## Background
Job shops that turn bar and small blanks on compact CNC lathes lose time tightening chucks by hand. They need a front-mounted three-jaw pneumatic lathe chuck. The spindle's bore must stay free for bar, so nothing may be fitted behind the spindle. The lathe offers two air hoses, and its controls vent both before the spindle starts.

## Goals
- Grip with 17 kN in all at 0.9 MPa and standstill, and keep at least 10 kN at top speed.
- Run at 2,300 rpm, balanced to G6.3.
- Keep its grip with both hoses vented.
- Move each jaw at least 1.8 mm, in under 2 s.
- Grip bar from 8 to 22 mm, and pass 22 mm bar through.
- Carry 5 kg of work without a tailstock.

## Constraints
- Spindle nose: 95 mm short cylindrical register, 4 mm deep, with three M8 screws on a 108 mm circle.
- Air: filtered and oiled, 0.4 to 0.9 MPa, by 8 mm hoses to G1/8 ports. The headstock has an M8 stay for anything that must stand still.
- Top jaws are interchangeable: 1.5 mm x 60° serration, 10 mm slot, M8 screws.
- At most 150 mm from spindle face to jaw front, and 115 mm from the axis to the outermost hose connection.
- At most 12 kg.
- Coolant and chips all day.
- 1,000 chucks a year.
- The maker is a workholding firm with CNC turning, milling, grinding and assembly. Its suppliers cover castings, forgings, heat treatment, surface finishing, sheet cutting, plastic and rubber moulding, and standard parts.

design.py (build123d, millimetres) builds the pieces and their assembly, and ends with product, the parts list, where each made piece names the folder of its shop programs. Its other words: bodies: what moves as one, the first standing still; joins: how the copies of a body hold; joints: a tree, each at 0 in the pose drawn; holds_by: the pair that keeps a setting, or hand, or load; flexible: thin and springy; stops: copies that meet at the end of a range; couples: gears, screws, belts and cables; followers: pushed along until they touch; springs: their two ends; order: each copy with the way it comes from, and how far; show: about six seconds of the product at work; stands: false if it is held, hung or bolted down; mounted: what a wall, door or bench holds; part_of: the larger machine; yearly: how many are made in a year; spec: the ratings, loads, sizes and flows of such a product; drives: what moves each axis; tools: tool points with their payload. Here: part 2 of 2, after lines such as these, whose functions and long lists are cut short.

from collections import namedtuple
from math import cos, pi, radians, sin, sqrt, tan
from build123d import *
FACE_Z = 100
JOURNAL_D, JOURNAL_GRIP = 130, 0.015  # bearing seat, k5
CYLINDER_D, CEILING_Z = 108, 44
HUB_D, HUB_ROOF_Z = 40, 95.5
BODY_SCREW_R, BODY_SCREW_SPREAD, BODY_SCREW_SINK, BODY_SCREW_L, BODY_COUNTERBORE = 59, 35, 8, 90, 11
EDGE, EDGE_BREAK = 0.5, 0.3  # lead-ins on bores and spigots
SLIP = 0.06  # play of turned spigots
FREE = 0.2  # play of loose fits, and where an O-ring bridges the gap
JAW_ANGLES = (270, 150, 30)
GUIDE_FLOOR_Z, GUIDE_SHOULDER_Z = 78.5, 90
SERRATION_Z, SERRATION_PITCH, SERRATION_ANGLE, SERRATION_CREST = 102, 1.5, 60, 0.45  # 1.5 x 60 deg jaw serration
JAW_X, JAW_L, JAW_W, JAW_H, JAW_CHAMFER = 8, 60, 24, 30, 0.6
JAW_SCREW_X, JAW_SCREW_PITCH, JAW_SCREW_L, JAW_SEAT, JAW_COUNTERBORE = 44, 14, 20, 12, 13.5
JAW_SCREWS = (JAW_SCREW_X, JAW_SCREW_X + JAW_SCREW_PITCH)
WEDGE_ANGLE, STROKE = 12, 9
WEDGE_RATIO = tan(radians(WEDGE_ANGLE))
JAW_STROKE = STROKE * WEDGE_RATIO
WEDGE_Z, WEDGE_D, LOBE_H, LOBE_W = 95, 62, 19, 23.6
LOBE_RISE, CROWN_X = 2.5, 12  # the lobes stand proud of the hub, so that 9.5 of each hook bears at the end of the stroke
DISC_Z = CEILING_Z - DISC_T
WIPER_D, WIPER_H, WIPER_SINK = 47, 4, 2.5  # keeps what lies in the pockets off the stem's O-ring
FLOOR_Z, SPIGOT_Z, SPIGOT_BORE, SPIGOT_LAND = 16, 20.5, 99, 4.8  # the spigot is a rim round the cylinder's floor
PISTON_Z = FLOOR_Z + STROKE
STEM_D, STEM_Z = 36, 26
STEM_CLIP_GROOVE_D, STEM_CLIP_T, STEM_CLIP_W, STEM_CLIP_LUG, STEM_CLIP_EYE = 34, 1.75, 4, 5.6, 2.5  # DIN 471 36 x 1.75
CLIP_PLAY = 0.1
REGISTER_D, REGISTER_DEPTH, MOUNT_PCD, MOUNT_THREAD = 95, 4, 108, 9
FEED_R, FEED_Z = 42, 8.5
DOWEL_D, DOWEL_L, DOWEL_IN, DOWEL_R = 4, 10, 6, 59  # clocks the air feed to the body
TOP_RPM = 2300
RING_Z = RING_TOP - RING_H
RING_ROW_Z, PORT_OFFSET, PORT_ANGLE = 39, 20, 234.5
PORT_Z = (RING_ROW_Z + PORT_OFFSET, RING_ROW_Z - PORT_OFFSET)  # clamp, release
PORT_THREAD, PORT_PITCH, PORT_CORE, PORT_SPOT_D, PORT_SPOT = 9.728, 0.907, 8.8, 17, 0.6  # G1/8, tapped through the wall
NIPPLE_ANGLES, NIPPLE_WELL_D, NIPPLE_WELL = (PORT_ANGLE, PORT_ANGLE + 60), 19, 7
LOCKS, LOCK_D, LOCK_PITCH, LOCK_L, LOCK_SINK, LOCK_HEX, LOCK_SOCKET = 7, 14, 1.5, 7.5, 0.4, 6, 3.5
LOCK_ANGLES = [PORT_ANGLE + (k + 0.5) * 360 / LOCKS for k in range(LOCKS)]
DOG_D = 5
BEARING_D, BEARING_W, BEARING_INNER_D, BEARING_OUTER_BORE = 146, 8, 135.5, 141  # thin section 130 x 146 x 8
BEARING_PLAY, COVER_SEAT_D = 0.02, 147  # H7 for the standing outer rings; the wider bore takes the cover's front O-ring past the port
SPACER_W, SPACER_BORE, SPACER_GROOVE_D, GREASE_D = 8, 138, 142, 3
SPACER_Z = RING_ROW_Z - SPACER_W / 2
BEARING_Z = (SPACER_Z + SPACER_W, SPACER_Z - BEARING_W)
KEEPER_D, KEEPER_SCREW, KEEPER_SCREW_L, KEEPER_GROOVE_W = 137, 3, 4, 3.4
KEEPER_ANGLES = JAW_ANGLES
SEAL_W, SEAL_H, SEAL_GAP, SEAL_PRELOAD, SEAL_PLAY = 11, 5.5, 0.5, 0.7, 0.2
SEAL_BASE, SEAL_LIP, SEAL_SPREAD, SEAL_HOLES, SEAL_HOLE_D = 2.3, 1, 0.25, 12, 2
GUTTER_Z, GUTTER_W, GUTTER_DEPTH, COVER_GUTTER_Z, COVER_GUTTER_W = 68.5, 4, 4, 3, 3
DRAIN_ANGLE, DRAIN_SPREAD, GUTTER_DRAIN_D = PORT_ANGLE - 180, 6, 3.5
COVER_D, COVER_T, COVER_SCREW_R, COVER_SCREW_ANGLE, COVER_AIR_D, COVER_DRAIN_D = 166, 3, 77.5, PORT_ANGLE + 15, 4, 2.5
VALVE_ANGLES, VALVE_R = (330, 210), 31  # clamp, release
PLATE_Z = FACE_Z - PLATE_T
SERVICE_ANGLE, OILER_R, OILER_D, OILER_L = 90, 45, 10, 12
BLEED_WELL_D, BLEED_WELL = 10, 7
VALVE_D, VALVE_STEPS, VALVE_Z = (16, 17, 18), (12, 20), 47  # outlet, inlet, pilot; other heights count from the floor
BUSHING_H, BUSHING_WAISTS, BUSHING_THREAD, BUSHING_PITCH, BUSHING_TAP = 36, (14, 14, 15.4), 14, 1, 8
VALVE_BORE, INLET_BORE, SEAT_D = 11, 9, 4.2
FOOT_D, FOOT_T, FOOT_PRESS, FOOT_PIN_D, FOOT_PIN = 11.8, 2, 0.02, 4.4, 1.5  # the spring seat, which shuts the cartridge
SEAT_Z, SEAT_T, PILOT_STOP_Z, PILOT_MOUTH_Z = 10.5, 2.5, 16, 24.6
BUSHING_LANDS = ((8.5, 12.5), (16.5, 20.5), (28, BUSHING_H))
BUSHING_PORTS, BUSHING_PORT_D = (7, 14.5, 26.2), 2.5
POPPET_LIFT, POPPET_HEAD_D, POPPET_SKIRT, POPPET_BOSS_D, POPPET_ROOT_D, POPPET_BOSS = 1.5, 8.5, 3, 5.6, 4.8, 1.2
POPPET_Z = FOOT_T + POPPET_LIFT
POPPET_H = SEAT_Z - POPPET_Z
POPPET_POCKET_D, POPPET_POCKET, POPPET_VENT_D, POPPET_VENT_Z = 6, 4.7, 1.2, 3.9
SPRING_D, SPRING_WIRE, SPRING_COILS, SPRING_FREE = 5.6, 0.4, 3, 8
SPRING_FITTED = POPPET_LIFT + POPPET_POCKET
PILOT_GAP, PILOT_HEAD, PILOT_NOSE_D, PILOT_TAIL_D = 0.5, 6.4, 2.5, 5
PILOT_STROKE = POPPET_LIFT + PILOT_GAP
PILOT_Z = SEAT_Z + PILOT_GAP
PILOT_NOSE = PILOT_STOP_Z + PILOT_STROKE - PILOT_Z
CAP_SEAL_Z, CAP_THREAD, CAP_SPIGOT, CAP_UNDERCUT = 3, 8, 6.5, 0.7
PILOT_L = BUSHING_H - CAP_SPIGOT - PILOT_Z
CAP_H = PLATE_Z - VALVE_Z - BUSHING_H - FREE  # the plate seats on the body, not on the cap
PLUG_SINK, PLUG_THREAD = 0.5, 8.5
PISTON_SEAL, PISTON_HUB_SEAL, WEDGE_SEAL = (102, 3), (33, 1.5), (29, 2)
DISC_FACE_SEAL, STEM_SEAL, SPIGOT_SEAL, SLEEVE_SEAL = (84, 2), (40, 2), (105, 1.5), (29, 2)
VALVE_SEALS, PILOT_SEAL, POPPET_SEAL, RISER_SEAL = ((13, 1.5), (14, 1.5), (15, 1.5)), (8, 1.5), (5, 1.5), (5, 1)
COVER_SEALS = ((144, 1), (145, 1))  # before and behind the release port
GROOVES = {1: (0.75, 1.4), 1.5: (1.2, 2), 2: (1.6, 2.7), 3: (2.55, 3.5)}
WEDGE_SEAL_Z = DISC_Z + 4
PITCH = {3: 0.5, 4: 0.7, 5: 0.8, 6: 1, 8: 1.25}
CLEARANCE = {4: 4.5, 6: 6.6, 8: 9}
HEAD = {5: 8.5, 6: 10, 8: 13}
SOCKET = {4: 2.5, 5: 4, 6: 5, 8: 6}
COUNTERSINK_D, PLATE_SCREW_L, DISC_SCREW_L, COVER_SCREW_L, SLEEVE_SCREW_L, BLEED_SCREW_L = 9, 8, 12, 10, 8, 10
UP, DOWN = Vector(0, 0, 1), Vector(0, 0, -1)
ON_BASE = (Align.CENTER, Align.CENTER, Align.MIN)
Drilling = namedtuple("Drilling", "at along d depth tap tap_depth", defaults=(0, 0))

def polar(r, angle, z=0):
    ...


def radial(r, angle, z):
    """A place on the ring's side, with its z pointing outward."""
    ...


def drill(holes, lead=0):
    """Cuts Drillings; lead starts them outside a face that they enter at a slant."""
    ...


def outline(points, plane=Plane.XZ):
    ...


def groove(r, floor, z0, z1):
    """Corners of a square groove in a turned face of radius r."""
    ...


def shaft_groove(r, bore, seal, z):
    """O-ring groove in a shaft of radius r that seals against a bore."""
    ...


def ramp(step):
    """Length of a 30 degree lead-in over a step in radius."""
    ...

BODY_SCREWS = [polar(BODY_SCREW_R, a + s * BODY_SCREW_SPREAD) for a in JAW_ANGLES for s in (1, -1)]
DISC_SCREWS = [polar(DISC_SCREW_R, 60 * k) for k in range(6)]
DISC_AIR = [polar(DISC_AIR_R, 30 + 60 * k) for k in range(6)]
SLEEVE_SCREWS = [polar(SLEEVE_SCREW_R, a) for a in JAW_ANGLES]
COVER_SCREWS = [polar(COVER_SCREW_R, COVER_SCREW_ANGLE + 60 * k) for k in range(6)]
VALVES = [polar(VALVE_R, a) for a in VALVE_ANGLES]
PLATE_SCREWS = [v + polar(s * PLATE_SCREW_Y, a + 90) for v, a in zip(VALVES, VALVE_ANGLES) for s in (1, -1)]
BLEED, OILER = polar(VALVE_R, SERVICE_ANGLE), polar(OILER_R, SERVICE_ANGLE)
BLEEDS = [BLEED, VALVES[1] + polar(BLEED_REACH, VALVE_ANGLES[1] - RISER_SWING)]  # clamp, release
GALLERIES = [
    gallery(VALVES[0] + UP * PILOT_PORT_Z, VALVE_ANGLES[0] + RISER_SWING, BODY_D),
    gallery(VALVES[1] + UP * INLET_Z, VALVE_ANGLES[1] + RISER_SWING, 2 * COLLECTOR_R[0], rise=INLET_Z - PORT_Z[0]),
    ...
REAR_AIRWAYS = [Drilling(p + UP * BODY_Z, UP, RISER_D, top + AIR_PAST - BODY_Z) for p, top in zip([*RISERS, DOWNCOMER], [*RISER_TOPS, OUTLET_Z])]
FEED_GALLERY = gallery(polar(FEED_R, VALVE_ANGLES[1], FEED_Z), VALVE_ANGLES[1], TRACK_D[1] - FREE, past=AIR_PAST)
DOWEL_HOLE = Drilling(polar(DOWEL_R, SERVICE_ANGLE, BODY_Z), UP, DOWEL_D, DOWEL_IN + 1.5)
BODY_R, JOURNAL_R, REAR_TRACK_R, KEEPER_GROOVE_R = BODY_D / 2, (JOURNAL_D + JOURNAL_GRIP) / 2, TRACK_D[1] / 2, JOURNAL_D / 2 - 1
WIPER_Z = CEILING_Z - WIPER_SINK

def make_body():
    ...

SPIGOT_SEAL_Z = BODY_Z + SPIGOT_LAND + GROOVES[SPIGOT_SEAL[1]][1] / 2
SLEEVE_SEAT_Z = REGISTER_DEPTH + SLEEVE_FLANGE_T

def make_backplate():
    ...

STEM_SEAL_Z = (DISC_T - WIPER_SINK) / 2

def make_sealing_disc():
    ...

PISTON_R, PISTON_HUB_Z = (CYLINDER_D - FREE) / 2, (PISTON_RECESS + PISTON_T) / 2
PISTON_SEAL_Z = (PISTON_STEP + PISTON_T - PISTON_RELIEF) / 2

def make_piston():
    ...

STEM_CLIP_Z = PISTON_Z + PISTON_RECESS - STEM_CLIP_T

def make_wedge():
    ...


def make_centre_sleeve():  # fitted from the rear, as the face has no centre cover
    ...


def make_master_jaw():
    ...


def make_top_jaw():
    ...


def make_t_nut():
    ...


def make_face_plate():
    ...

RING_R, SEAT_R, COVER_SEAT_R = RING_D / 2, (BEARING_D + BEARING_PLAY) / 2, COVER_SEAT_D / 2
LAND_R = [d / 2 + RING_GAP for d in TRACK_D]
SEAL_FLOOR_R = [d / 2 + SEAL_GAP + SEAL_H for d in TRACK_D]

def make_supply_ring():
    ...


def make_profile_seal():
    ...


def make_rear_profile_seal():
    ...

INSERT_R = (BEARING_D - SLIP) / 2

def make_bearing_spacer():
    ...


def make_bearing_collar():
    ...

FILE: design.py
# The cover carries the rear profile seal; its heights count from the ring's rear face.
COVER_H, COVER_R, COVER_PORT_Z = BEARING_Z[1] - CLIP_PLAY - RING_Z, (COVER_D - 2 * FREE) / 2, PORT_Z[1] - RING_Z
COVER_SPIGOT_R, COVER_STEP_Z = (COVER_SEAT_D - SLIP) / 2, COVER_PORT_Z - SEAL_W / 2 + 1
COVER_SEAL_Z = (COVER_H - 1.5, COVER_T + 1.8)
COVER_NOSE = [(INSERT_R - EDGE_BREAK, COVER_H), (INSERT_R, COVER_H - EDGE_BREAK)]
COVER_STEP = [(INSERT_R, COVER_STEP_Z), (COVER_SPIGOT_R, COVER_STEP_Z - ramp(EDGE))]
COVER_FLANGE = [(COVER_SPIGOT_R, COVER_T), (COVER_R - EDGE, COVER_T), (COVER_R, COVER_T - EDGE), (COVER_R, 0)]
COVER_GROOVES = [shaft_groove(*sizes) for sizes in zip((INSERT_R, COVER_SPIGOT_R), (BEARING_D, COVER_SEAT_D), COVER_SEALS, COVER_SEAL_Z)]
COVER_RELIEF = [(BEARING_OUTER_BORE / 2, COVER_H), (BEARING_OUTER_BORE / 2, COVER_H - EDGE), (LAND_R[1], COVER_H - EDGE)]
COVER_SEAL_GROOVE = groove(LAND_R[1], SEAL_FLOOR_R[1], COVER_PORT_Z - SEAL_W / 2, COVER_PORT_Z + SEAL_W / 2)
COVER_GUTTER = groove(LAND_R[1], LAND_R[1] + GUTTER_DEPTH, COVER_GUTTER_Z - COVER_GUTTER_W / 2, COVER_GUTTER_Z + COVER_GUTTER_W / 2)
COVER_AIRWAYS = [Drilling(polar(INSERT_R, a, COVER_PORT_Z), polar(-1, a), COVER_AIR_D, INSERT_R - SEAL_FLOOR_R[1] + 1) for a in [PORT_ANGLE + 60 * k for k in range(6)]]
COVER_DRAIN = Drilling(polar(LAND_R[1] + GUTTER_DEPTH - COVER_DRAIN_D / 2 - CLIP_PLAY, DRAIN_ANGLE), UP, COVER_DRAIN_D, COVER_GUTTER_Z)


def make_ring_cover():
    with BuildPart() as cover:
        outside = [*COVER_NOSE, *COVER_GROOVES[0][::-1], *COVER_STEP, *COVER_GROOVES[1][::-1], *COVER_FLANGE]
        revolve(outline([*outside, (LAND_R[1] + EDGE, 0), (LAND_R[1], EDGE), *COVER_GUTTER, *COVER_SEAL_GROOVE, *COVER_RELIEF[::-1]]), Axis.Z)
        drill([*COVER_AIRWAYS, COVER_DRAIN])
        with Locations(*[Plane(p, z_dir=DOWN) for p in COVER_SCREWS]):
            CounterSinkHole(CLEARANCE[4] / 2, COUNTERSINK_D / 2, COVER_T, 90)
    return cover.part


LOCK_REACH, LOCK_CHAMFER = RING_R - LOCK_SINK - SPACER_GROOVE_D / 2, 0.9
LOCK_OUTSIDE = [(DOG_D / 2 - EDGE_BREAK, -LOCK_REACH), (DOG_D / 2, EDGE_BREAK - LOCK_REACH), (DOG_D / 2, -LOCK_L), (LOCK_D / 2 - LOCK_CHAMFER, -LOCK_L), (LOCK_D / 2, LOCK_CHAMFER - LOCK_L), (LOCK_D / 2, -EDGE_BREAK), (LOCK_D / 2 - EDGE_BREAK, 0)]
LOCK_SOCKET_MOUTH, LOCK_PILOT = 7.4, LOCK_SOCKET + 1


def make_locking_plug():
    with BuildPart() as plug:
        revolve(outline([(0, -LOCK_REACH), *LOCK_OUTSIDE, (0, 0)]), Axis.Z)
        CounterSinkHole(LOCK_HEX / 2, LOCK_SOCKET_MOUTH / 2, LOCK_PILOT, 90)
        with BuildSketch():
            RegularPolygon(LOCK_HEX / 2, 6, major_radius=False)
        extrude(amount=-LOCK_SOCKET, mode=Mode.SUBTRACT)
    return plug.part


VALVE_FIT_R, PILOT_R = [(d - SLIP) / 2 for d in VALVE_D], (VALVE_BORE - SLIP) / 2
BUSHING_SEAL_Z = [low + 2 for low, _ in BUSHING_LANDS[:2]]
BUSHING_GROOVES = [shaft_groove(*sizes) for sizes in zip(VALVE_FIT_R, VALVE_D, VALVE_SEALS, BUSHING_SEAL_Z)]
BUSHING_LAND_R = (*VALVE_FIT_R[:2], VALVE_FIT_R[1])
BUSHING_CORE_R = (BUSHING_THREAD - BUSHING_PITCH) / 2  # wider than the pilot's O-ring, which passes the ports in it
BUSHING_TOP_BORE = [
    (BUSHING_CORE_R, BUSHING_H), (BUSHING_CORE_R, PILOT_MOUTH_Z), (VALVE_BORE / 2, PILOT_MOUTH_Z - ramp(BUSHING_CORE_R - VALVE_BORE / 2)), (VALVE_BORE / 2, PILOT_STOP_Z),
    (INLET_BORE / 2, PILOT_STOP_Z), (INLET_BORE / 2, SEAT_Z + SEAT_T), (SEAT_D / 2, SEAT_Z + SEAT_T),
]
BUSHING_FOOT_BORE = [(FOOT_D / 2 + FREE, 0), (FOOT_D / 2, EDGE_BREAK), (FOOT_D / 2, FOOT_T), (VALVE_BORE / 2, FOOT_T), (VALVE_BORE / 2, SEAT_Z), (SEAT_D / 2, SEAT_Z)]
BUSHING_HOLES = [Drilling(Vector(-d / 2, 0, z), Vector(1, 0, 0), BUSHING_PORT_D, d + 1) for d, z in zip(BUSHING_WAISTS, BUSHING_PORTS)]


def make_valve_bushing():  # outlet, inlet and pilot ports, from the foot up
    with BuildPart() as bushing:
        outside, foot = [], 0
        for waist, land, (low, high), seal in zip(BUSHING_WAISTS, BUSHING_LAND_R, BUSHING_LANDS, (*BUSHING_GROOVES, [])):
            outside += [(waist / 2, foot), (waist / 2, low), (land, low), *seal, (land, high)]
            foot = high
        revolve(outline([*outside, *BUSHING_TOP_BORE, *BUSHING_FOOT_BORE[::-1]]), Axis.Z)
        drill([Drilling(UP * BUSHING_H, DOWN, BUSHING_THREAD, BUSHING_TAP), *BUSHING_HOLES])
    return bushing.part


FOOT_R = (FOOT_D + FOOT_PRESS) / 2
FOOT_OUTSIDE = [(FOOT_PIN_D / 2 - EDGE, FOOT_T + FOOT_PIN), (FOOT_PIN_D / 2, FOOT_T + FOOT_PIN - EDGE), (FOOT_PIN_D / 2, FOOT_T), (FOOT_R - FREE, FOOT_T), (FOOT_R, FOOT_T - EDGE_BREAK), (FOOT_R, 0)]


def make_spring_seat():  # centres the spring, and stops the poppet
    with BuildPart() as seat:
        revolve(outline([(0, FOOT_T + FOOT_PIN), *FOOT_OUTSIDE, (0, 0)]), Axis.Z)
    return seat.part


CAP_R, CAP_ROOT_R = VALVE_FIT_R[2], BUSHING_THREAD / 2 - CAP_UNDERCUT
CAP_GROOVE = shaft_groove(CAP_R, VALVE_D[2], VALVE_SEALS[2], CAP_SEAL_Z)
CAP_TIP = [(CAP_ROOT_R, -CAP_SPIGOT), (BUSHING_THREAD / 2, CAP_UNDERCUT - CAP_SPIGOT)]
CAP_RELIEF = groove(BUSHING_THREAD / 2, CAP_ROOT_R, -2 * BUSHING_PITCH, 0)
CAP_SHOULDER = [(CAP_R - EDGE, 0), (CAP_R, EDGE)]
CAP_TAP = Drilling(UP * CAP_H, DOWN, 5, CAP_THREAD + 3, 6, CAP_THREAD)


def make_valve_cap():  # screws into the bushing, and is tapped for a puller that draws the whole cartridge
    with BuildPart() as cap:
        revolve(outline([(0, -CAP_SPIGOT), *CAP_TIP, *CAP_RELIEF[:-1], *CAP_SHOULDER, *CAP_GROOVE, (CAP_R, CAP_H - EDGE), (CAP_R - EDGE, CAP_H), (0, CAP_H)]), Axis.Z)
        drill([CAP_TAP])
    return cap.part


PILOT_SEAL_Z = PILOT_NOSE + PILOT_HEAD / 2
PILOT_GROOVE = shaft_groove(PILOT_R, VALVE_BORE, PILOT_SEAL, PILOT_SEAL_Z)
PILOT_FRONT = [(PILOT_NOSE_D / 2, 0), (PILOT_NOSE_D / 2, PILOT_NOSE), (PILOT_R - 0.2, PILOT_NOSE), (PILOT_R, PILOT_NOSE + 0.2)]
PILOT_BACK = [(PILOT_TAIL_D / 2, PILOT_L), (PILOT_TAIL_D / 2, PILOT_NOSE + PILOT_HEAD), (PILOT_R - 0.2, PILOT_NOSE + PILOT_HEAD), (PILOT_R, PILOT_NOSE + PILOT_HEAD - 0.2)]


def make_pilot_piston():
    with BuildPart() as pilot:
        revolve(outline([(0, 0), *PILOT_FRONT, *PILOT_GROOVE, *PILOT_BACK[::-1], (0, PILOT_L)]), Axis.Z)
    return pilot.part


POPPET_OUTSIDE = [(POPPET_BOSS_D / 2, POPPET_H), (POPPET_ROOT_D / 2, POPPET_H - POPPET_BOSS), (POPPET_HEAD_D / 2, POPPET_H - POPPET_BOSS), (POPPET_HEAD_D / 2, POPPET_SKIRT), (PILOT_R - 0.2, POPPET_SKIRT), (PILOT_R, POPPET_SKIRT - 0.2), (PILOT_R, 0)]


def make_poppet():  # its dovetailed boss keeps the O-ring in the blast, and lands on the seat to limit its squeeze
    with BuildPart() as poppet:
        revolve(outline([(0, POPPET_H), *POPPET_OUTSIDE, (POPPET_POCKET_D / 2 + EDGE, 0), (POPPET_POCKET_D / 2, EDGE), (POPPET_POCKET_D / 2, POPPET_POCKET), (0, POPPET_POCKET)]), Axis.Z)
        drill([Drilling(Vector(-VALVE_BORE / 2, 0, POPPET_VENT_Z), Vector(1, 0, 0), POPPET_VENT_D, VALVE_BORE)])
    return poppet.part


def make_valve_spring():
    return plain_ring(SPRING_D - 2 * SPRING_WIRE, SPRING_D, SPRING_FITTED)


# Bought parts: outsides only, with taper threads drawn parallel and O-rings unsqueezed
FITTING_HEX, FITTING_HEX_L, FITTING_L, FITTING_THREAD_L, FITTING_REACH, FITTING_CLOCK = 14, 12.5, 16.3, 7.5, 19, 15
FITTING_GUIDE_D, FITTING_GUIDE = 12.6, 0.8
TUBE_D, RELEASE_D, RELEASE_NECK_D, RELEASE_BARB_D, RELEASE_T, RELEASE_SEAT = 8, 14, 11, 12, 1.8, 8
NIPPLE_THREAD_L, NIPPLE_HEX = 5, 7
OILER_PRESS, OILER_BALL, OILER_BALL_Z, OILER_DIMPLE_D = 0.05, 4.5, -1.7, 5.2
WIPER_PRESS, WIPER_LIP = 0.1, 0.2


def plain_ring(bore, outside, height):
    with BuildPart() as ring:
        Cylinder(outside / 2, height, align=ON_BASE)
        Hole(bore / 2)
    return ring.part


def hex_socket(top, across, depth):
    with BuildSketch(Plane.XY.offset(top)) as socket:
        RegularPolygon(across / 2, 6, major_radius=False)
    extrude(socket.sketch, -depth, mode=Mode.SUBTRACT)


def cap_screw(size, length):
    with BuildPart() as screw:
        r, head = size / 2, HEAD[size] / 2
        revolve(outline([(0, -length), (r - 0.6, -length), (r, 0.6 - length), (r, 0), (head, 0), (head, 0.9 * size), (head - 0.1 * size, size), (0, size)]), Axis.Z)
        hex_socket(size, SOCKET[size], 0.55 * size)
    return screw.part


def countersunk_screw(length):
    with BuildPart() as screw:
        r, head = 4 / 2, COUNTERSINK_D / 2
        revolve(outline([(0, -length), (r - 0.4, -length), (r, 0.4 - length), (r, r - head), (head, 0), (0, 0)]), Axis.Z)
        hex_socket(0, SOCKET[4], 1.8)
    return screw.part


def set_screw(size, length):
    with BuildPart() as screw:
        tip = 0.12 * size
        revolve(outline([(0, -length), (size / 2 - tip, -length), (size / 2, tip - length), (size / 2, 0), (0, 0)]), Axis.Z)
        hex_socket(0, size / 2, 0.4 * length)
    return screw.part


def o_ring(size):
    with BuildPart() as ring:
        Torus((size[0] + size[1]) / 2, size[1] / 2)
    return ring.part


def make_circlip():
    with BuildPart() as clip:
        with BuildSketch():
            r, eyes = STEM_CLIP_GROOVE_D / 2, [polar((STEM_CLIP_GROOVE_D + STEM_CLIP_LUG) / 2, a) for a in (13, -13)]
            with Locations((-1, 0)):
                Circle(r + STEM_CLIP_W - 1)
            with Locations(*eyes):
                Circle(STEM_CLIP_LUG / 2)
                Circle(STEM_CLIP_EYE / 2, mode=Mode.SUBTRACT)
            Circle(r, mode=Mode.SUBTRACT)
            Rectangle(STEM_D, 4, align=(Align.MIN, Align.CENTER), mode=Mode.SUBTRACT)
        extrude(amount=STEM_CLIP_T)
    return clip.part


def make_wiper():
    with BuildPart() as wiper:
        r, outer = HUB_D / 2, (WIPER_D + WIPER_PRESS) / 2
        lip = [(r + 1.8, WIPER_H), (r + 1.8, 1.5), (r + 0.5, WIPER_H - EDGE), (r - WIPER_LIP, WIPER_H - EDGE), (r - WIPER_LIP, WIPER_H - 1), (r + EDGE, 0)]
        revolve(outline([(outer - EDGE_BREAK, 0), (outer, EDGE_BREAK), (outer, WIPER_H), *lip]), Axis.Z)
    return wiper.part


def make_dowel():
    with BuildPart() as dowel:
        Cylinder(DOWEL_D / 2, DOWEL_L, align=ON_BASE)
        chamfer(dowel.edges().filter_by(GeomType.CIRCLE), 0.4)
    return dowel.part


def make_bearing_outer():  # with balls and cage
    with BuildPart() as ring:
        inner, land, r = BEARING_INNER_D / 2 + 0.05, BEARING_OUTER_BORE / 2, BEARING_D / 2
        revolve(outline([(inner, EDGE), (land, EDGE), (land, 0), (r - EDGE, 0), (r, EDGE), (r, BEARING_W - EDGE), (r - EDGE, BEARING_W), (land, BEARING_W), (land, BEARING_W - EDGE), (inner, BEARING_W - EDGE)]), Axis.Z)
    return ring.part


def make_bearing_inner():
    with BuildPart() as ring:
        r = JOURNAL_D / 2
        revolve(outline([(r, EDGE), (r + EDGE, 0), (BEARING_INNER_D / 2, 0), (BEARING_INNER_D / 2, BEARING_W), (r + EDGE, BEARING_W), (r, BEARING_W - EDGE)]), Axis.Z)
    return ring.part


def make_fitting():
    with BuildPart() as fitting:
        with BuildSketch():
            RegularPolygon(FITTING_HEX / 2, 6, major_radius=False)
        extrude(amount=FITTING_L)
        flat, crimp = FITTING_HEX / 2 - 0.1, FITTING_L - FITTING_GUIDE
        guide = [(flat, crimp - 1), (flat - 1, crimp), (flat - 1, crimp + EDGE_BREAK), (FITTING_GUIDE_D / 2, crimp + EDGE_BREAK), (FITTING_GUIDE_D / 2, FITTING_L)]
        revolve(outline([(0, 0), (flat, 0), (flat + 1.5, 0.9), (flat + 1.5, FITTING_HEX_L - 0.9), (flat, FITTING_HEX_L), *guide, (0, FITTING_L)]), Axis.Z, mode=Mode.INTERSECT)
        Cylinder(PORT_THREAD / 2, FITTING_THREAD_L, align=(Align.CENTER, Align.CENTER, Align.MAX))
        with Locations((0, 0, FITTING_L)):
            CounterBoreHole(TUBE_D / 2, RELEASE_NECK_D / 2, FITTING_L - RELEASE_SEAT, FITTING_L)
            Hole(3)
        with Locations((0, 0, RELEASE_SEAT)):
            Cylinder(RELEASE_BARB_D / 2, RELEASE_T, align=ON_BASE, mode=Mode.SUBTRACT)
    return fitting.part


def make_release_collar():
    with BuildPart() as collar:
        flange = FITTING_REACH - RELEASE_T
        revolve(outline([(TUBE_D / 2, RELEASE_SEAT), *groove(RELEASE_NECK_D / 2, RELEASE_BARB_D / 2, RELEASE_SEAT, RELEASE_SEAT + RELEASE_T)[1:], (RELEASE_NECK_D / 2, flange), (RELEASE_D / 2, flange), (RELEASE_D / 2, FITTING_REACH - 0.4), (RELEASE_D / 2 - 0.4, FITTING_REACH), (TUBE_D / 2 + 0.4, FITTING_REACH), (TUBE_D / 2, FITTING_REACH - 0.4)]), Axis.Z)
    return collar.part


def make_grease_nipple():
    with BuildPart() as nipple:
        revolve(outline([(0, -NIPPLE_THREAD_L), (3, -NIPPLE_THREAD_L), (3, 0), (2.4, 1.8), (2.4, 2.6), (3.25, 3.4), (3.25, 4.2), (2.3, 6.7), (0.8, 6.7), (0, 7)]), Axis.Z)
        with BuildSketch():
            RegularPolygon(NIPPLE_HEX / 2, 6, major_radius=False)
        extrude(amount=1.8)
    return nipple.part


def make_oiler():
    with BuildPart() as oiler:
        r = (OILER_D + OILER_PRESS) / 2
        revolve(outline([(0, -OILER_L), (r - EDGE, -OILER_L), (r, EDGE - OILER_L), (r, 0), (OILER_DIMPLE_D / 2, 0), (0, OILER_BALL_Z)]), Axis.Z)
        with Locations((0, 0, OILER_BALL_Z)):
            Sphere(OILER_BALL / 2, mode=Mode.SUBTRACT)
    return oiler.part


def make_oiler_ball():
    with BuildPart() as ball:
        with Locations((0, 0, OILER_BALL_Z)):
            Sphere(OILER_BALL / 2)
    return ball.part


def at_height(z):
    return Location((0, 0, z))


def plug_seat(hole):
    return Plane(hole.at + hole.along * PLUG_SINK, z_dir=-hole.along).location


JAWS = [Location((0, 0, SERRATION_Z), (0, 0, a)) for a in JAW_ANGLES]
CARTRIDGES = [Location(v + UP * VALVE_Z, (0, 0, a)) for v, a in zip(VALVES, VALVE_ANGLES)]
PLUGS = [plug_seat(hole) for hole in [*GALLERIES, FEED_GALLERY]]
FITTINGS = [radial(RING_R - PORT_SPOT, PORT_ANGLE, z) * Rot(0, 0, FITTING_CLOCK) for z in PORT_Z]
SEAL_SEATS = [Location((0, 0, z), (0, 0, PORT_ANGLE + 180 / SEAL_HOLES)) for z in PORT_Z]
FROM_REAR = Rot(180, 0, 0)

if __name__ == "__main__":
    master_jaw, top_jaw, t_nut, face_plate = make_master_jaw(), make_top_jaw(), make_t_nut(), make_face_plate()
    spring_seat, locking_plug, airway_plug = make_spring_seat(), make_locking_plug(), set_screw(4, 4)
    bushing, cap, pilot, poppet, spring = make_valve_bushing(), make_valve_cap(), make_pilot_piston(), make_poppet(), make_valve_spring()
    outer, inner, fitting, collar, nipple = make_bearing_outer(), make_bearing_inner(), make_fitting(), make_release_collar(), make_grease_nipple()
    assembly = Compound(children=[
        at_height(0) * make_body(),  # Body-1
        at_height(0) * make_backplate(),  # Backplate-1
        Pos(DOWEL_HOLE.at + UP * (DOWEL_IN - DOWEL_L)) * make_dowel(),  # Dowel-1
        at_height(DISC_Z) * make_sealing_disc(),  # Sealing disc-1
        at_height(WIPER_Z) * make_wiper(),  # Stem wiper-1
        at_height(PISTON_Z) * make_piston(),  # Piston-1
        Location((0, 0, WEDGE_Z), (0, 0, JAW_ANGLES[0])) * make_wedge(),  # Wedge-1
        at_height(REGISTER_DEPTH) * make_centre_sleeve(),  # Centre sleeve-1
        at_height(STEM_CLIP_Z) * make_circlip(),  # Piston circlip-1
        *[place * master_jaw for place in JAWS],  # Master jaw
        *[place * top_jaw for place in JAWS],  # Top jaw
        *[place * t_nut for place in JAWS],  # T-nut
        *[place * Pos(x, 0, JAW_SEAT) * cap_screw(8, JAW_SCREW_L) for place in JAWS for x in JAW_SCREWS],  # Jaw screw
        *[Pos(p + UP * (FACE_Z - BODY_SCREW_SINK)) * cap_screw(6, BODY_SCREW_L) for p in BODY_SCREWS],  # Body screw
        *[Pos(p + UP * DISC_Z) * FROM_REAR * countersunk_screw(DISC_SCREW_L) for p in DISC_SCREWS],  # Disc screw
        *[Pos(p + UP * REGISTER_DEPTH) * FROM_REAR * countersunk_screw(SLEEVE_SCREW_L) for p in SLEEVE_SCREWS],  # Sleeve screw
        *[place * at_height(PLATE_Z - VALVE_Z) * face_plate for place in CARTRIDGES],  # Face plate
        *[Pos(p + UP * FACE_Z) * countersunk_screw(PLATE_SCREW_L) for p in PLATE_SCREWS],  # Plate screw
        *[place * bushing for place in CARTRIDGES],  # Valve bushing
        *[place * at_height(BUSHING_H) * cap for place in CARTRIDGES],  # Valve cap
        *[place * at_height(PILOT_Z) * pilot for place in CARTRIDGES],  # Pilot piston
        *[place * at_height(POPPET_Z) * poppet for place in CARTRIDGES],  # Poppet
        *[place * at_height(FOOT_T) * spring for place in CARTRIDGES],  # Valve spring
        *[place * spring_seat for place in CARTRIDGES],  # Spring seat
        *[place * airway_plug for place in PLUGS],  # Airway plug
        *[Pos(p + UP * (FACE_Z - BLEED_WELL)) * plain_ring(5.2, 9, 1) for p in BLEEDS],  # Bleed washer
        *[Pos(p + UP * (FACE_Z - BLEED_WELL + 1)) * cap_screw(5, BLEED_SCREW_L) for p in BLEEDS],  # Bleed screw
        Pos(OILER + UP * FACE_Z) * make_oiler(),  # Oiler-1
        Pos(OILER + UP * FACE_Z) * make_oiler_ball(),  # Oiler ball-1
        at_height(0) * make_supply_ring(),  # Supply ring-1
        SEAL_SEATS[0] * make_profile_seal(),  # Profile seal-1
        SEAL_SEATS[1] * make_rear_profile_seal(),  # Rear profile seal-1
        *[at_height(z) * outer for z in BEARING_Z],  # Bearing outer ring
        *[at_height(z) * inner for z in BEARING_Z],  # Bearing inner ring
        Location((0, 0, SPACER_Z), (0, 0, PORT_ANGLE)) * make_bearing_spacer(),  # Bearing spacer-1
        at_height(SPACER_Z) * make_bearing_collar(),  # Bearing collar-1
        *[radial(KEEPER_GROOVE_R + KEEPER_SCREW_L, a, RING_ROW_Z) * set_screw(KEEPER_SCREW, KEEPER_SCREW_L) for a in KEEPER_ANGLES],  # Collar screw
        at_height(RING_Z) * make_ring_cover(),  # Ring cover-1
        *[Pos(p + UP * RING_Z) * FROM_REAR * countersunk_screw(COVER_SCREW_L) for p in COVER_SCREWS],  # Cover screw
        *[radial(RING_R - LOCK_SINK, a, RING_ROW_Z) * locking_plug for a in LOCK_ANGLES],  # Locking plug
        *[radial(RING_R - NIPPLE_WELL, a, RING_ROW_Z) * nipple for a in NIPPLE_ANGLES],  # Grease nipple
        *[place * fitting for place in FITTINGS],  # Fitting
        *[place * collar for place in FITTINGS],  # Fitting collar
        at_height(PISTON_Z + PISTON_SEAL_Z) * o_ring(PISTON_SEAL),  # Piston O-ring-1
        at_height(PISTON_Z + PISTON_HUB_Z) * o_ring(PISTON_HUB_SEAL),  # Piston hub O-ring-1
        at_height(WEDGE_SEAL_Z) * o_ring(WEDGE_SEAL),  # Wedge O-ring-1
        at_height(CEILING_Z - GROOVES[DISC_FACE_SEAL[1]][0] / 2) * o_ring(DISC_FACE_SEAL),  # Disc O-ring-1
        at_height(DISC_Z + STEM_SEAL_Z) * o_ring(STEM_SEAL),  # Stem O-ring-1
        at_height(SPIGOT_SEAL_Z) * o_ring(SPIGOT_SEAL),  # Backplate O-ring-1
        at_height(SLEEVE_SEAT_Z + GROOVES[SLEEVE_SEAL[1]][1] / 2) * o_ring(SLEEVE_SEAL),  # Sleeve O-ring-1
        *[Pos(h.at + UP * GROOVES[RISER_SEAL[1]][0] / 2) * o_ring(RISER_SEAL) for h in REAR_AIRWAYS],  # Airway O-ring
        *[place * at_height(BUSHING_SEAL_Z[0]) * o_ring(VALVE_SEALS[0]) for place in CARTRIDGES],  # Valve O-ring
        *[place * at_height(BUSHING_SEAL_Z[1]) * o_ring(VALVE_SEALS[1]) for place in CARTRIDGES],  # Inlet O-ring
        *[place * at_height(BUSHING_H + CAP_SEAL_Z) * o_ring(VALVE_SEALS[2]) for place in CARTRIDGES],  # Cap O-ring
        *[place * at_height(PILOT_Z + PILOT_SEAL_Z) * o_ring(PILOT_SEAL) for place in CARTRIDGES],  # Pilot O-ring
        *[place * at_height(SEAT_Z - POPPET_BOSS / 2) * o_ring(POPPET_SEAL) for place in CARTRIDGES],  # Poppet O-ring
        at_height(RING_Z + COVER_SEAL_Z[0]) * o_ring(COVER_SEALS[0]),  # Ring O-ring-1
        at_height(RING_Z + COVER_SEAL_Z[1]) * o_ring(COVER_SEALS[1]),  # Cover O-ring-1
    ])


def copies(name, last, first=1):
    return [f"{name}-{k}" for k in range(first, last + 1)]


def made(name, material, finish, **more):
    return {name: {"folder": name.lower().replace(" ", "_").replace("-", "_"), "material": material, "finish": finish, **more}}


def rubber_ring(size):
    return {"bought": f"ORING {size[0]}x{size[1]}", "material": "rubber NBR"}


def thread(d, pitch, start, end, male=True):
    return {"male": male, "d": d, "pitch": pitch, "from": [0, 0, start], "to": [0, 0, end]}


def put(names, way, travel, **more):
    return {"put": [names] if isinstance(names, str) else names, "from": list(way), "travel": travel, **more}


def with_seals(name, piece, *seals):
    """A piece built aside with its O-rings stretched over it or pressed into it."""
    return {"group": name, "steps": [{"put": [piece]}, *[put(seal, way, 30) for seal, way in seals]]}


def cartridge_steps(k):
    """A check valve is built and leak-tested on the bench, then lowered into its cavity as one."""
    return [
        with_seals(f"poppet {k}", f"Poppet-{k}", (f"Poppet O-ring-{k}", UP)),
        with_seals(f"pilot {k}", f"Pilot piston-{k}", (f"Pilot O-ring-{k}", UP)),
        with_seals(f"cap {k}", f"Valve cap-{k}", (f"Cap O-ring-{k}", DOWN)),
        {"group": f"cartridge {k}", "steps": [
            {"put": [f"Valve bushing-{k}"]}, put(f"Inlet O-ring-{k}", DOWN, 30), put(f"Valve O-ring-{k}", DOWN, 30),
            put(f"@poppet {k}", DOWN, 20), put(f"Valve spring-{k}", DOWN, 20), put(f"Spring seat-{k}", DOWN, 10), put(f"@pilot {k}", UP, 35), put(f"@cap {k}", UP, 15),
        ]},
        put(f"@cartridge {k}", UP, 60), put(f"Face plate-{k}", UP, 10), put(copies("Plate screw", 2 * k, 2 * k - 1), UP, 15),
    ]


BEARING = "thin-section ball bearing 130 x 146 x 8, with a non-contact seal on the side toward the air seal"
FITTING = "straight push-in fitting PC8-01 for 8 mm tube, R1/8 taper thread with sealant"
BALL_OILER = "press-in ball oiler JB/T 7940.4, 10 x 12"
PISTON_AREA = pi / 4 * (CYLINDER_D**2 - HUB_D**2)
# GRIP is that of all three jaws at rest and at the peak pressure, with a friction of 0.1 in wedge and guides. The top speed takes 3.3 kN off it.
RATED_MPA, PEAK_MPA, GRIP = 0.6, 0.9, 18000

VALVE_LOSS_MPA, SEAL_DRAG = 0.03, 150
RATED_PULL, PEAK_PULL = [round(PISTON_AREA * (p - VALVE_LOSS_MPA) - SEAL_DRAG, -1) for p in (RATED_MPA, PEAK_MPA)]
SEALED = [  # threads set with anaerobic compound, which seals the plugs and locks the hidden screws
    *[[plug, "Body-1", "glue"] for plug in copies("Airway plug", len(GALLERIES))],
    [f"Airway plug-{len(PLUGS)}", "Backplate-1", "glue"],
    *[[plug, "Supply ring-1", "glue"] for plug in copies("Locking plug", LOCKS)],
    *[[screw, "Bearing collar-1", "glue"] for screw in copies("Collar screw", 3)],
    *[[screw, "Body-1", "glue"] for screw in copies("Disc screw", 6)],
]
JAW_WAYS = [polar(1, a) for a in JAW_ANGLES]
PRESSED = [["Oiler-1", "Body-1"], ["Dowel-1", "Body-1"], ["Stem wiper-1", "Sealing disc-1"], *[[ring, "Body-1"] for ring in copies("Bearing inner ring", 2)], *[[f"Spring seat-{k}", f"Valve bushing-{k}"] for k in (1, 2)]]
WEDGE_SET = ("Wedge-1", "Wedge O-ring-1", "Piston hub O-ring-1")

# The chuck has no electrics: two hoses from the lathe's 5/3 valve, vented in its middle position, are its whole supply.
product = {
    "name": "Front-mounted three-jaw pneumatic chuck, 135 mm",
    "yearly": 1000,
    "part_of": "lathe",
    "pieces": {
        **made("Body", "alloy steel 42CrMo4", "steel"),
        **made("Backplate", "steel C45", "steel"),
        **made("Sealing disc", "aluminium 6061-T6", "aluminium"),
        **made("Piston", "aluminium 6061-T6", "aluminium"),
        **made("Wedge", "case-hardening steel 16MnCr5", "steel"),
        **made("Centre sleeve", "steel C45", "steel"),
        **made("Master jaw", "case-hardening steel 16MnCr5", "steel"),
        **made("Top jaw", "steel C45", "steel"),
        **made("T-nut", "alloy steel 42CrMo4", "blackened steel"),
        **made("Face plate", "steel C45", "steel"),
        **made("Supply ring", "aluminium 6061-T6", "#a39a80 anodised aluminium"),
        **made("Ring cover", "aluminium 6061-T6", "#a39a80 anodised aluminium"),
        **made("Profile seal", "rubber NBR", "black rubber"),
        **made("Rear profile seal", "rubber NBR", "black rubber"),
        **made("Bearing spacer", "steel C45", "steel"),
        **made("Bearing collar", "steel C45", "steel"),
        **made("Locking plug", "steel C45", "blackened steel", threads=[thread(LOCK_D, LOCK_PITCH, 0, -LOCK_L)]),
        **made("Valve bushing", "brass C360", "brass", threads=[thread(BUSHING_THREAD, BUSHING_PITCH, BUSHING_H, BUSHING_H - BUSHING_TAP, male=False)]),
        **made("Spring seat", "brass C360", "brass"),
        **made("Valve cap", "aluminium 6061-T6", "aluminium", threads=[thread(BUSHING_THREAD, BUSHING_PITCH, -2 * BUSHING_PITCH, -CAP_SPIGOT)]),
        **made("Pilot piston", "stainless steel 303", "stainless steel"),
        **made("Poppet", "stainless steel 303", "stainless steel"),
        **made("Valve spring", "stainless steel 304", "stainless steel"),
        "Jaw screw": {"bought": f"ISO4762 M8x{JAW_SCREW_L}", "finish": "blackened steel"},
        "Body screw": {"bought": f"ISO4762 M6x{BODY_SCREW_L}", "finish": "blackened steel"},
        "Bleed screw": {"bought": f"ISO4762 M5x{BLEED_SCREW_L}", "finish": "steel"},
        "Disc screw": {"bought": f"ISO10642 M4x{DISC_SCREW_L}", "finish": "blackened steel"},
        "Sleeve screw": {"bought": f"ISO10642 M4x{SLEEVE_SCREW_L}", "finish": "blackened steel"},
        "Plate screw": {"bought": f"ISO10642 M4x{PLATE_SCREW_L}", "finish": "blackened steel"},
        "Cover screw": {"bought": f"ISO10642 M4x{COVER_SCREW_L}", "finish": "blackened steel"},
        "Airway plug": {"bought": "ISO4026 M4x4", "finish": "blackened steel"},
        "Collar screw": {"bought": f"ISO4026 M{KEEPER_SCREW}x{KEEPER_SCREW_L}", "finish": "blackened steel"},
        "Dowel": {"bought": f"ISO2338 {DOWEL_D}x{DOWEL_L}", "finish": "steel"},
        "Bleed washer": {"bought": "sealing washer DIN 7603 A5 x 9", "material": "copper", "finish": "copper", "grams": 0.4},
        "Piston circlip": {"bought": "circlip DIN 471 36 x 1.75", "material": "spring steel", "finish": "blackened steel", "grams": 5, "flexible": True},
        "Bearing outer ring": {"bought": BEARING, "material": "bearing steel 100Cr6", "finish": "steel", "grams": 85},
        "Bearing inner ring": {"bought": BEARING, "material": "bearing steel 100Cr6", "finish": "steel", "grams": 65},
        "Fitting": {"bought": FITTING, "material": "brass", "finish": "nickel", "grams": 15, "threads": [thread(PORT_THREAD, PORT_PITCH, 0, -FITTING_THREAD_L)]},
        "Fitting collar": {"bought": FITTING, "material": "acetal (POM)", "finish": "#5b9be6 plastic", "grams": 1},
        "Grease nipple": {"bought": "cone grease nipple, short pattern, M6 taper thread, 12 long", "material": "brass", "finish": "brass", "grams": 2, "threads": [thread(6, PITCH[6], 0, -NIPPLE_THREAD_L)]},
        "Oiler": {"bought": BALL_OILER, "material": "brass", "finish": "brass", "grams": 5},
        "Oiler ball": {"bought": BALL_OILER, "material": "bearing steel 100Cr6", "finish": "chrome", "grams": 0.4},
        "Stem wiper": {"bought": f"press-in lip sealing ring SD {HUB_D} x {WIPER_D} x {WIPER_H}, as a rod wiper", "material": "TPU", "finish": "#b03020 plastic", "grams": 2},
        "Piston O-ring": rubber_ring(PISTON_SEAL),
        "Piston hub O-ring": rubber_ring(PISTON_HUB_SEAL),
        "Wedge O-ring": rubber_ring(WEDGE_SEAL),
        "Disc O-ring": rubber_ring(DISC_FACE_SEAL),
        "Stem O-ring": rubber_ring(STEM_SEAL),
        "Backplate O-ring": rubber_ring(SPIGOT_SEAL),
        "Sleeve O-ring": rubber_ring(SLEEVE_SEAL),
        "Airway O-ring": rubber_ring(RISER_SEAL),
        "Valve O-ring": rubber_ring(VALVE_SEALS[0]),
        "Inlet O-ring": rubber_ring(VALVE_SEALS[1]),
        "Cap O-ring": rubber_ring(VALVE_SEALS[2]),
        "Pilot O-ring": rubber_ring(PILOT_SEAL),
        "Poppet O-ring": rubber_ring(POPPET_SEAL),
        "Ring O-ring": rubber_ring(COVER_SEALS[0]),
        "Cover O-ring": rubber_ring(COVER_SEALS[1]),
    },
    "bodies": {
        "ring": ["Supply ring-1"],
        "chuck": [
            "Body-1", "Backplate-1", "Sealing disc-1", "Centre sleeve-1", "Bearing collar-1", "Dowel-1", *copies("Bleed washer", 2), *copies("Bleed screw", 2), "Oiler-1", "Oiler ball-1", "Stem wiper-1",
            "Disc O-ring-1", "Stem O-ring-1", "Backplate O-ring-1", "Sleeve O-ring-1", *copies("Airway O-ring", 3), *copies("Valve O-ring", 2), *copies("Inlet O-ring", 2), *copies("Cap O-ring", 2),
            *copies("Body screw", 6), *copies("Disc screw", 6), *copies("Sleeve screw", 3), *copies("Plate screw", 4), *copies("Airway plug", len(PLUGS)),
            *copies("Face plate", 2), *copies("Valve bushing", 2), *copies("Valve cap", 2), *copies("Valve spring", 2), *copies("Spring seat", 2), *copies("Bearing inner ring", 2), *copies("Collar screw", 3),
        ],
        "piston": ["Wedge-1", "Piston-1", "Piston circlip-1", "Piston O-ring-1", "Piston hub O-ring-1", "Wedge O-ring-1"],
        **{f"jaw {k}": [f"Master jaw-{k}", f"Top jaw-{k}", f"T-nut-{k}", *copies("Jaw screw", 2 * k, 2 * k - 1)] for k in (1, 2, 3)},
        **{f"pilot {k}": [f"Pilot piston-{k}", f"Pilot O-ring-{k}"] for k in (1, 2)},
        **{f"poppet {k}": [f"Poppet-{k}", f"Poppet O-ring-{k}"] for k in (1, 2)},
    },
    "joins": [*[[*pair, "press"] for pair in PRESSED], ["Piston circlip-1", "Wedge-1", "snap"], *SEALED],
    "joints": [
        {"name": "spindle", "type": "hinge", "on": "ring", "moves": "chuck", "at": [0, 0, RING_ROW_Z], "axis": UP},
        {"name": "piston", "type": "slide", "on": "chuck", "moves": "piston", "at": [0, 0, DISC_Z], "axis": DOWN, "range": [0, STROKE]},
        *[{"name": f"jaw {k}", "type": "slide", "on": "chuck", "moves": f"jaw {k}", "at": way * JAW_SCREW_X + UP * GUIDE_SHOULDER_Z, "axis": -way, "range": [0, JAW_STROKE]} for k, way in enumerate(JAW_WAYS, 1)],
        *[{"name": f"pilot {k}", "type": "slide", "on": "chuck", "moves": f"pilot {k}", "at": v + UP * (VALVE_Z + PILOT_Z + PILOT_SEAL_Z), "axis": DOWN, "range": [0, PILOT_STROKE], "holds_by": "load"} for k, v in enumerate(VALVES, 1)],
        *[{"name": f"poppet {k}", "type": "slide", "on": "chuck", "moves": f"poppet {k}", "at": v + UP * (VALVE_Z + FOOT_T + POPPET_SKIRT), "axis": DOWN, "range": [0, POPPET_LIFT]} for k, v in enumerate(VALVES, 1)],
    ],
    "stops": [
        {"joint": "piston", "at": 0, "between": ["Piston-1", "Sealing disc-1"]},
        {"joint": "piston", "at": STROKE, "between": ["Piston-1", "Backplate-1"]},
        *[{"joint": f"pilot {k}", "at": 0, "between": [f"Pilot piston-{k}", f"Valve cap-{k}"]} for k in (1, 2)],
        *[{"joint": f"pilot {k}", "at": PILOT_STROKE, "between": [f"Pilot piston-{k}", f"Valve bushing-{k}"]} for k in (1, 2)],
    ],
    # The wedge doesn't lock itself: the air trapped behind the poppets keeps the grip.
    "couples": [{"follows": f"jaw {k}", "drive": "piston", "ratio": WEDGE_RATIO, "between": [f"Master jaw-{k}", "Wedge-1"]} for k in (1, 2, 3)],
    "followers": [{"joint": f"poppet {k}", "between": [f"Poppet-{k}", f"Pilot piston-{k}"], "toward": -1} for k in (1, 2)],
    "springs": [{"copy": f"Valve spring-{k}", "from": ["chuck", v + UP * (VALVE_Z + FOOT_T)], "to": [f"poppet {k}", v + UP * (VALVE_Z + FOOT_T + SPRING_FITTED)]} for k, v in enumerate(VALVES, 1)],
    "drives": [{"joint": "piston", "by": ["Body-1", "Piston-1"], "rated": RATED_PULL, "peak": PEAK_PULL, "speed": round(STROKE / 1.5, 1)}],
    "tools": [{"on": "Top jaw-1", "at": JAW_WAYS[0] * JAW_X + UP * (SERRATION_Z + JAW_H / 2), "payload_kg": 5}],  # the work hangs in all three jaws
    "order": [
        {"put": ["Body-1"]},
        *[put(f"Airway plug-{k}", -hole.along, 12) for k, hole in enumerate(GALLERIES, 1)],
        put(["Bearing inner ring-1", "Bearing outer ring-1"], DOWN, 50),  # the bearings go warm onto the bare body
        put("Bearing collar-1", DOWN, 45), *[put(f"Collar screw-{k}", polar(1, a), 12) for k, a in enumerate(KEEPER_ANGLES, 1)],
        put("Bearing spacer-1", DOWN, 45), put(["Bearing inner ring-2", "Bearing outer ring-2"], DOWN, 35),
        with_seals("wedge", "Wedge-1", ("Wedge O-ring-1", DOWN), ("Piston hub O-ring-1", DOWN)), put("@wedge", DOWN, 90),
        # With the wedge held back, each jaw is pushed in to its stop; the wedge then rises onto the hooks and draws them out.
        *[put(f"Master jaw-{k}", way, 55, aside={name: [0, 0, -LOBE_H - LOBE_RISE] for name in WEDGE_SET}) for k, way in enumerate(JAW_WAYS, 1)],
        with_seals("disc", "Sealing disc-1", ("Stem O-ring-1", DOWN), ("Stem wiper-1", UP), ("Disc O-ring-1", UP)), put("@disc", DOWN, 40), put(copies("Disc screw", 6), DOWN, 45),
        with_seals("piston", "Piston-1", ("Piston O-ring-1", DOWN)), put("@piston", DOWN, 30), put("Piston circlip-1", DOWN, 25),  # the circlip is spread with pliers
        put("Dowel-1", DOWN, 20), put(copies("Airway O-ring", 3), DOWN, 15),
        with_seals("backplate", "Backplate-1", ("Backplate O-ring-1", UP), ("Sleeve O-ring-1", DOWN), (f"Airway plug-{len(PLUGS)}", -FEED_GALLERY.along)), put("@backplate", DOWN, 25),
        put(copies("Body screw", 6), UP, 105), put("Centre sleeve-1", DOWN, 100), put(copies("Sleeve screw", 3), DOWN, 20),
        *cartridge_steps(1), *cartridge_steps(2),
        put(copies("Bleed washer", 2), UP, 15), put(copies("Bleed screw", 2), UP, 25), put(["Oiler-1", "Oiler ball-1"], UP, 20),
        with_seals("ring", "Supply ring-1", ("Profile seal-1", UP)), put("@ring", UP, 105),
        with_seals("cover", "Ring cover-1", ("Rear profile seal-1", UP), ("Cover O-ring-1", UP), ("Ring O-ring-1", UP)), put("@cover", DOWN, 35), put(copies("Cover screw", 6), DOWN, 15),
        *[put(f"Locking plug-{k}", polar(1, a), 20) for k, a in enumerate(LOCK_ANGLES, 1)],
        *[put(f"Grease nipple-{k}", polar(1, a), 20) for k, a in enumerate(NIPPLE_ANGLES, 1)],
        *[put([f"Fitting-{k}", f"Fitting collar-{k}"], polar(1, PORT_ANGLE), 15) for k in (1, 2)],
        *[put(f"T-nut-{k}", way, 35) for k, way in enumerate(JAW_WAYS, 1)],
        put(copies("Top jaw", 3), UP, 15), put(copies("Jaw screw", 6), UP, 45),
    ],
    "show": [
        {"move": {"pilot 2": PILOT_STROKE}, "seconds": 0.2},
        {"move": {"piston": STROKE}, "seconds": 1.3},
        {"move": {"pilot 2": 0}, "seconds": 0.2},
        {"move": {"spindle": 720}, "seconds": 3},
        {"move": {"pilot 1": PILOT_STROKE}, "seconds": 0.2},
        {"move": {"piston": 0}, "seconds": 1.3},
        {"move": {"pilot 1": 0}, "seconds": 0.2},
    ],
    "stands": False,
    "mounted": ["Supply ring-1"],  # the lathe's spindle carries and turns the backplate, and a stay only keeps the ring still
    "spec": {
        "grams": 10500,
        "rpm": TOP_RPM,
        "mates": [["Supply ring-1", "G1/8"], ["Backplate-1", "M8"], ["Backplate-1", f"PCD {MOUNT_PCD}"]],
        "work": [{"drive": "piston", "by": "fluid", "out": "jaw 1", "travel": 1.9, "newtons": GRIP, "rated": PEAK_PULL}],
        "loads": [{"in": "Body-1", "bar": 10 * PEAK_MPA}, *[{"joint": f"jaw {k}", "newtons": round(GRIP / 3)} for k in (1, 2, 3)]],
        "flows": [
            {"of": "air", "bar": 10 * PEAK_MPA, "in": polar(RING_R + FITTING_HEX_L, PORT_ANGLE, z), "out": chamber, "open": {f"pilot {k}": PILOT_STROKE}, "shut": {f"pilot {k}": 0}, "bore": SEAL_HOLE_D}
            for k, z, chamber in zip((1, 2), PORT_Z, (DISC_AIR[1] + UP * (DISC_Z + 1), polar(FEED_R, SERVICE_ANGLE, FLOOR_Z + STROKE / 2)))
        ],
    },
}
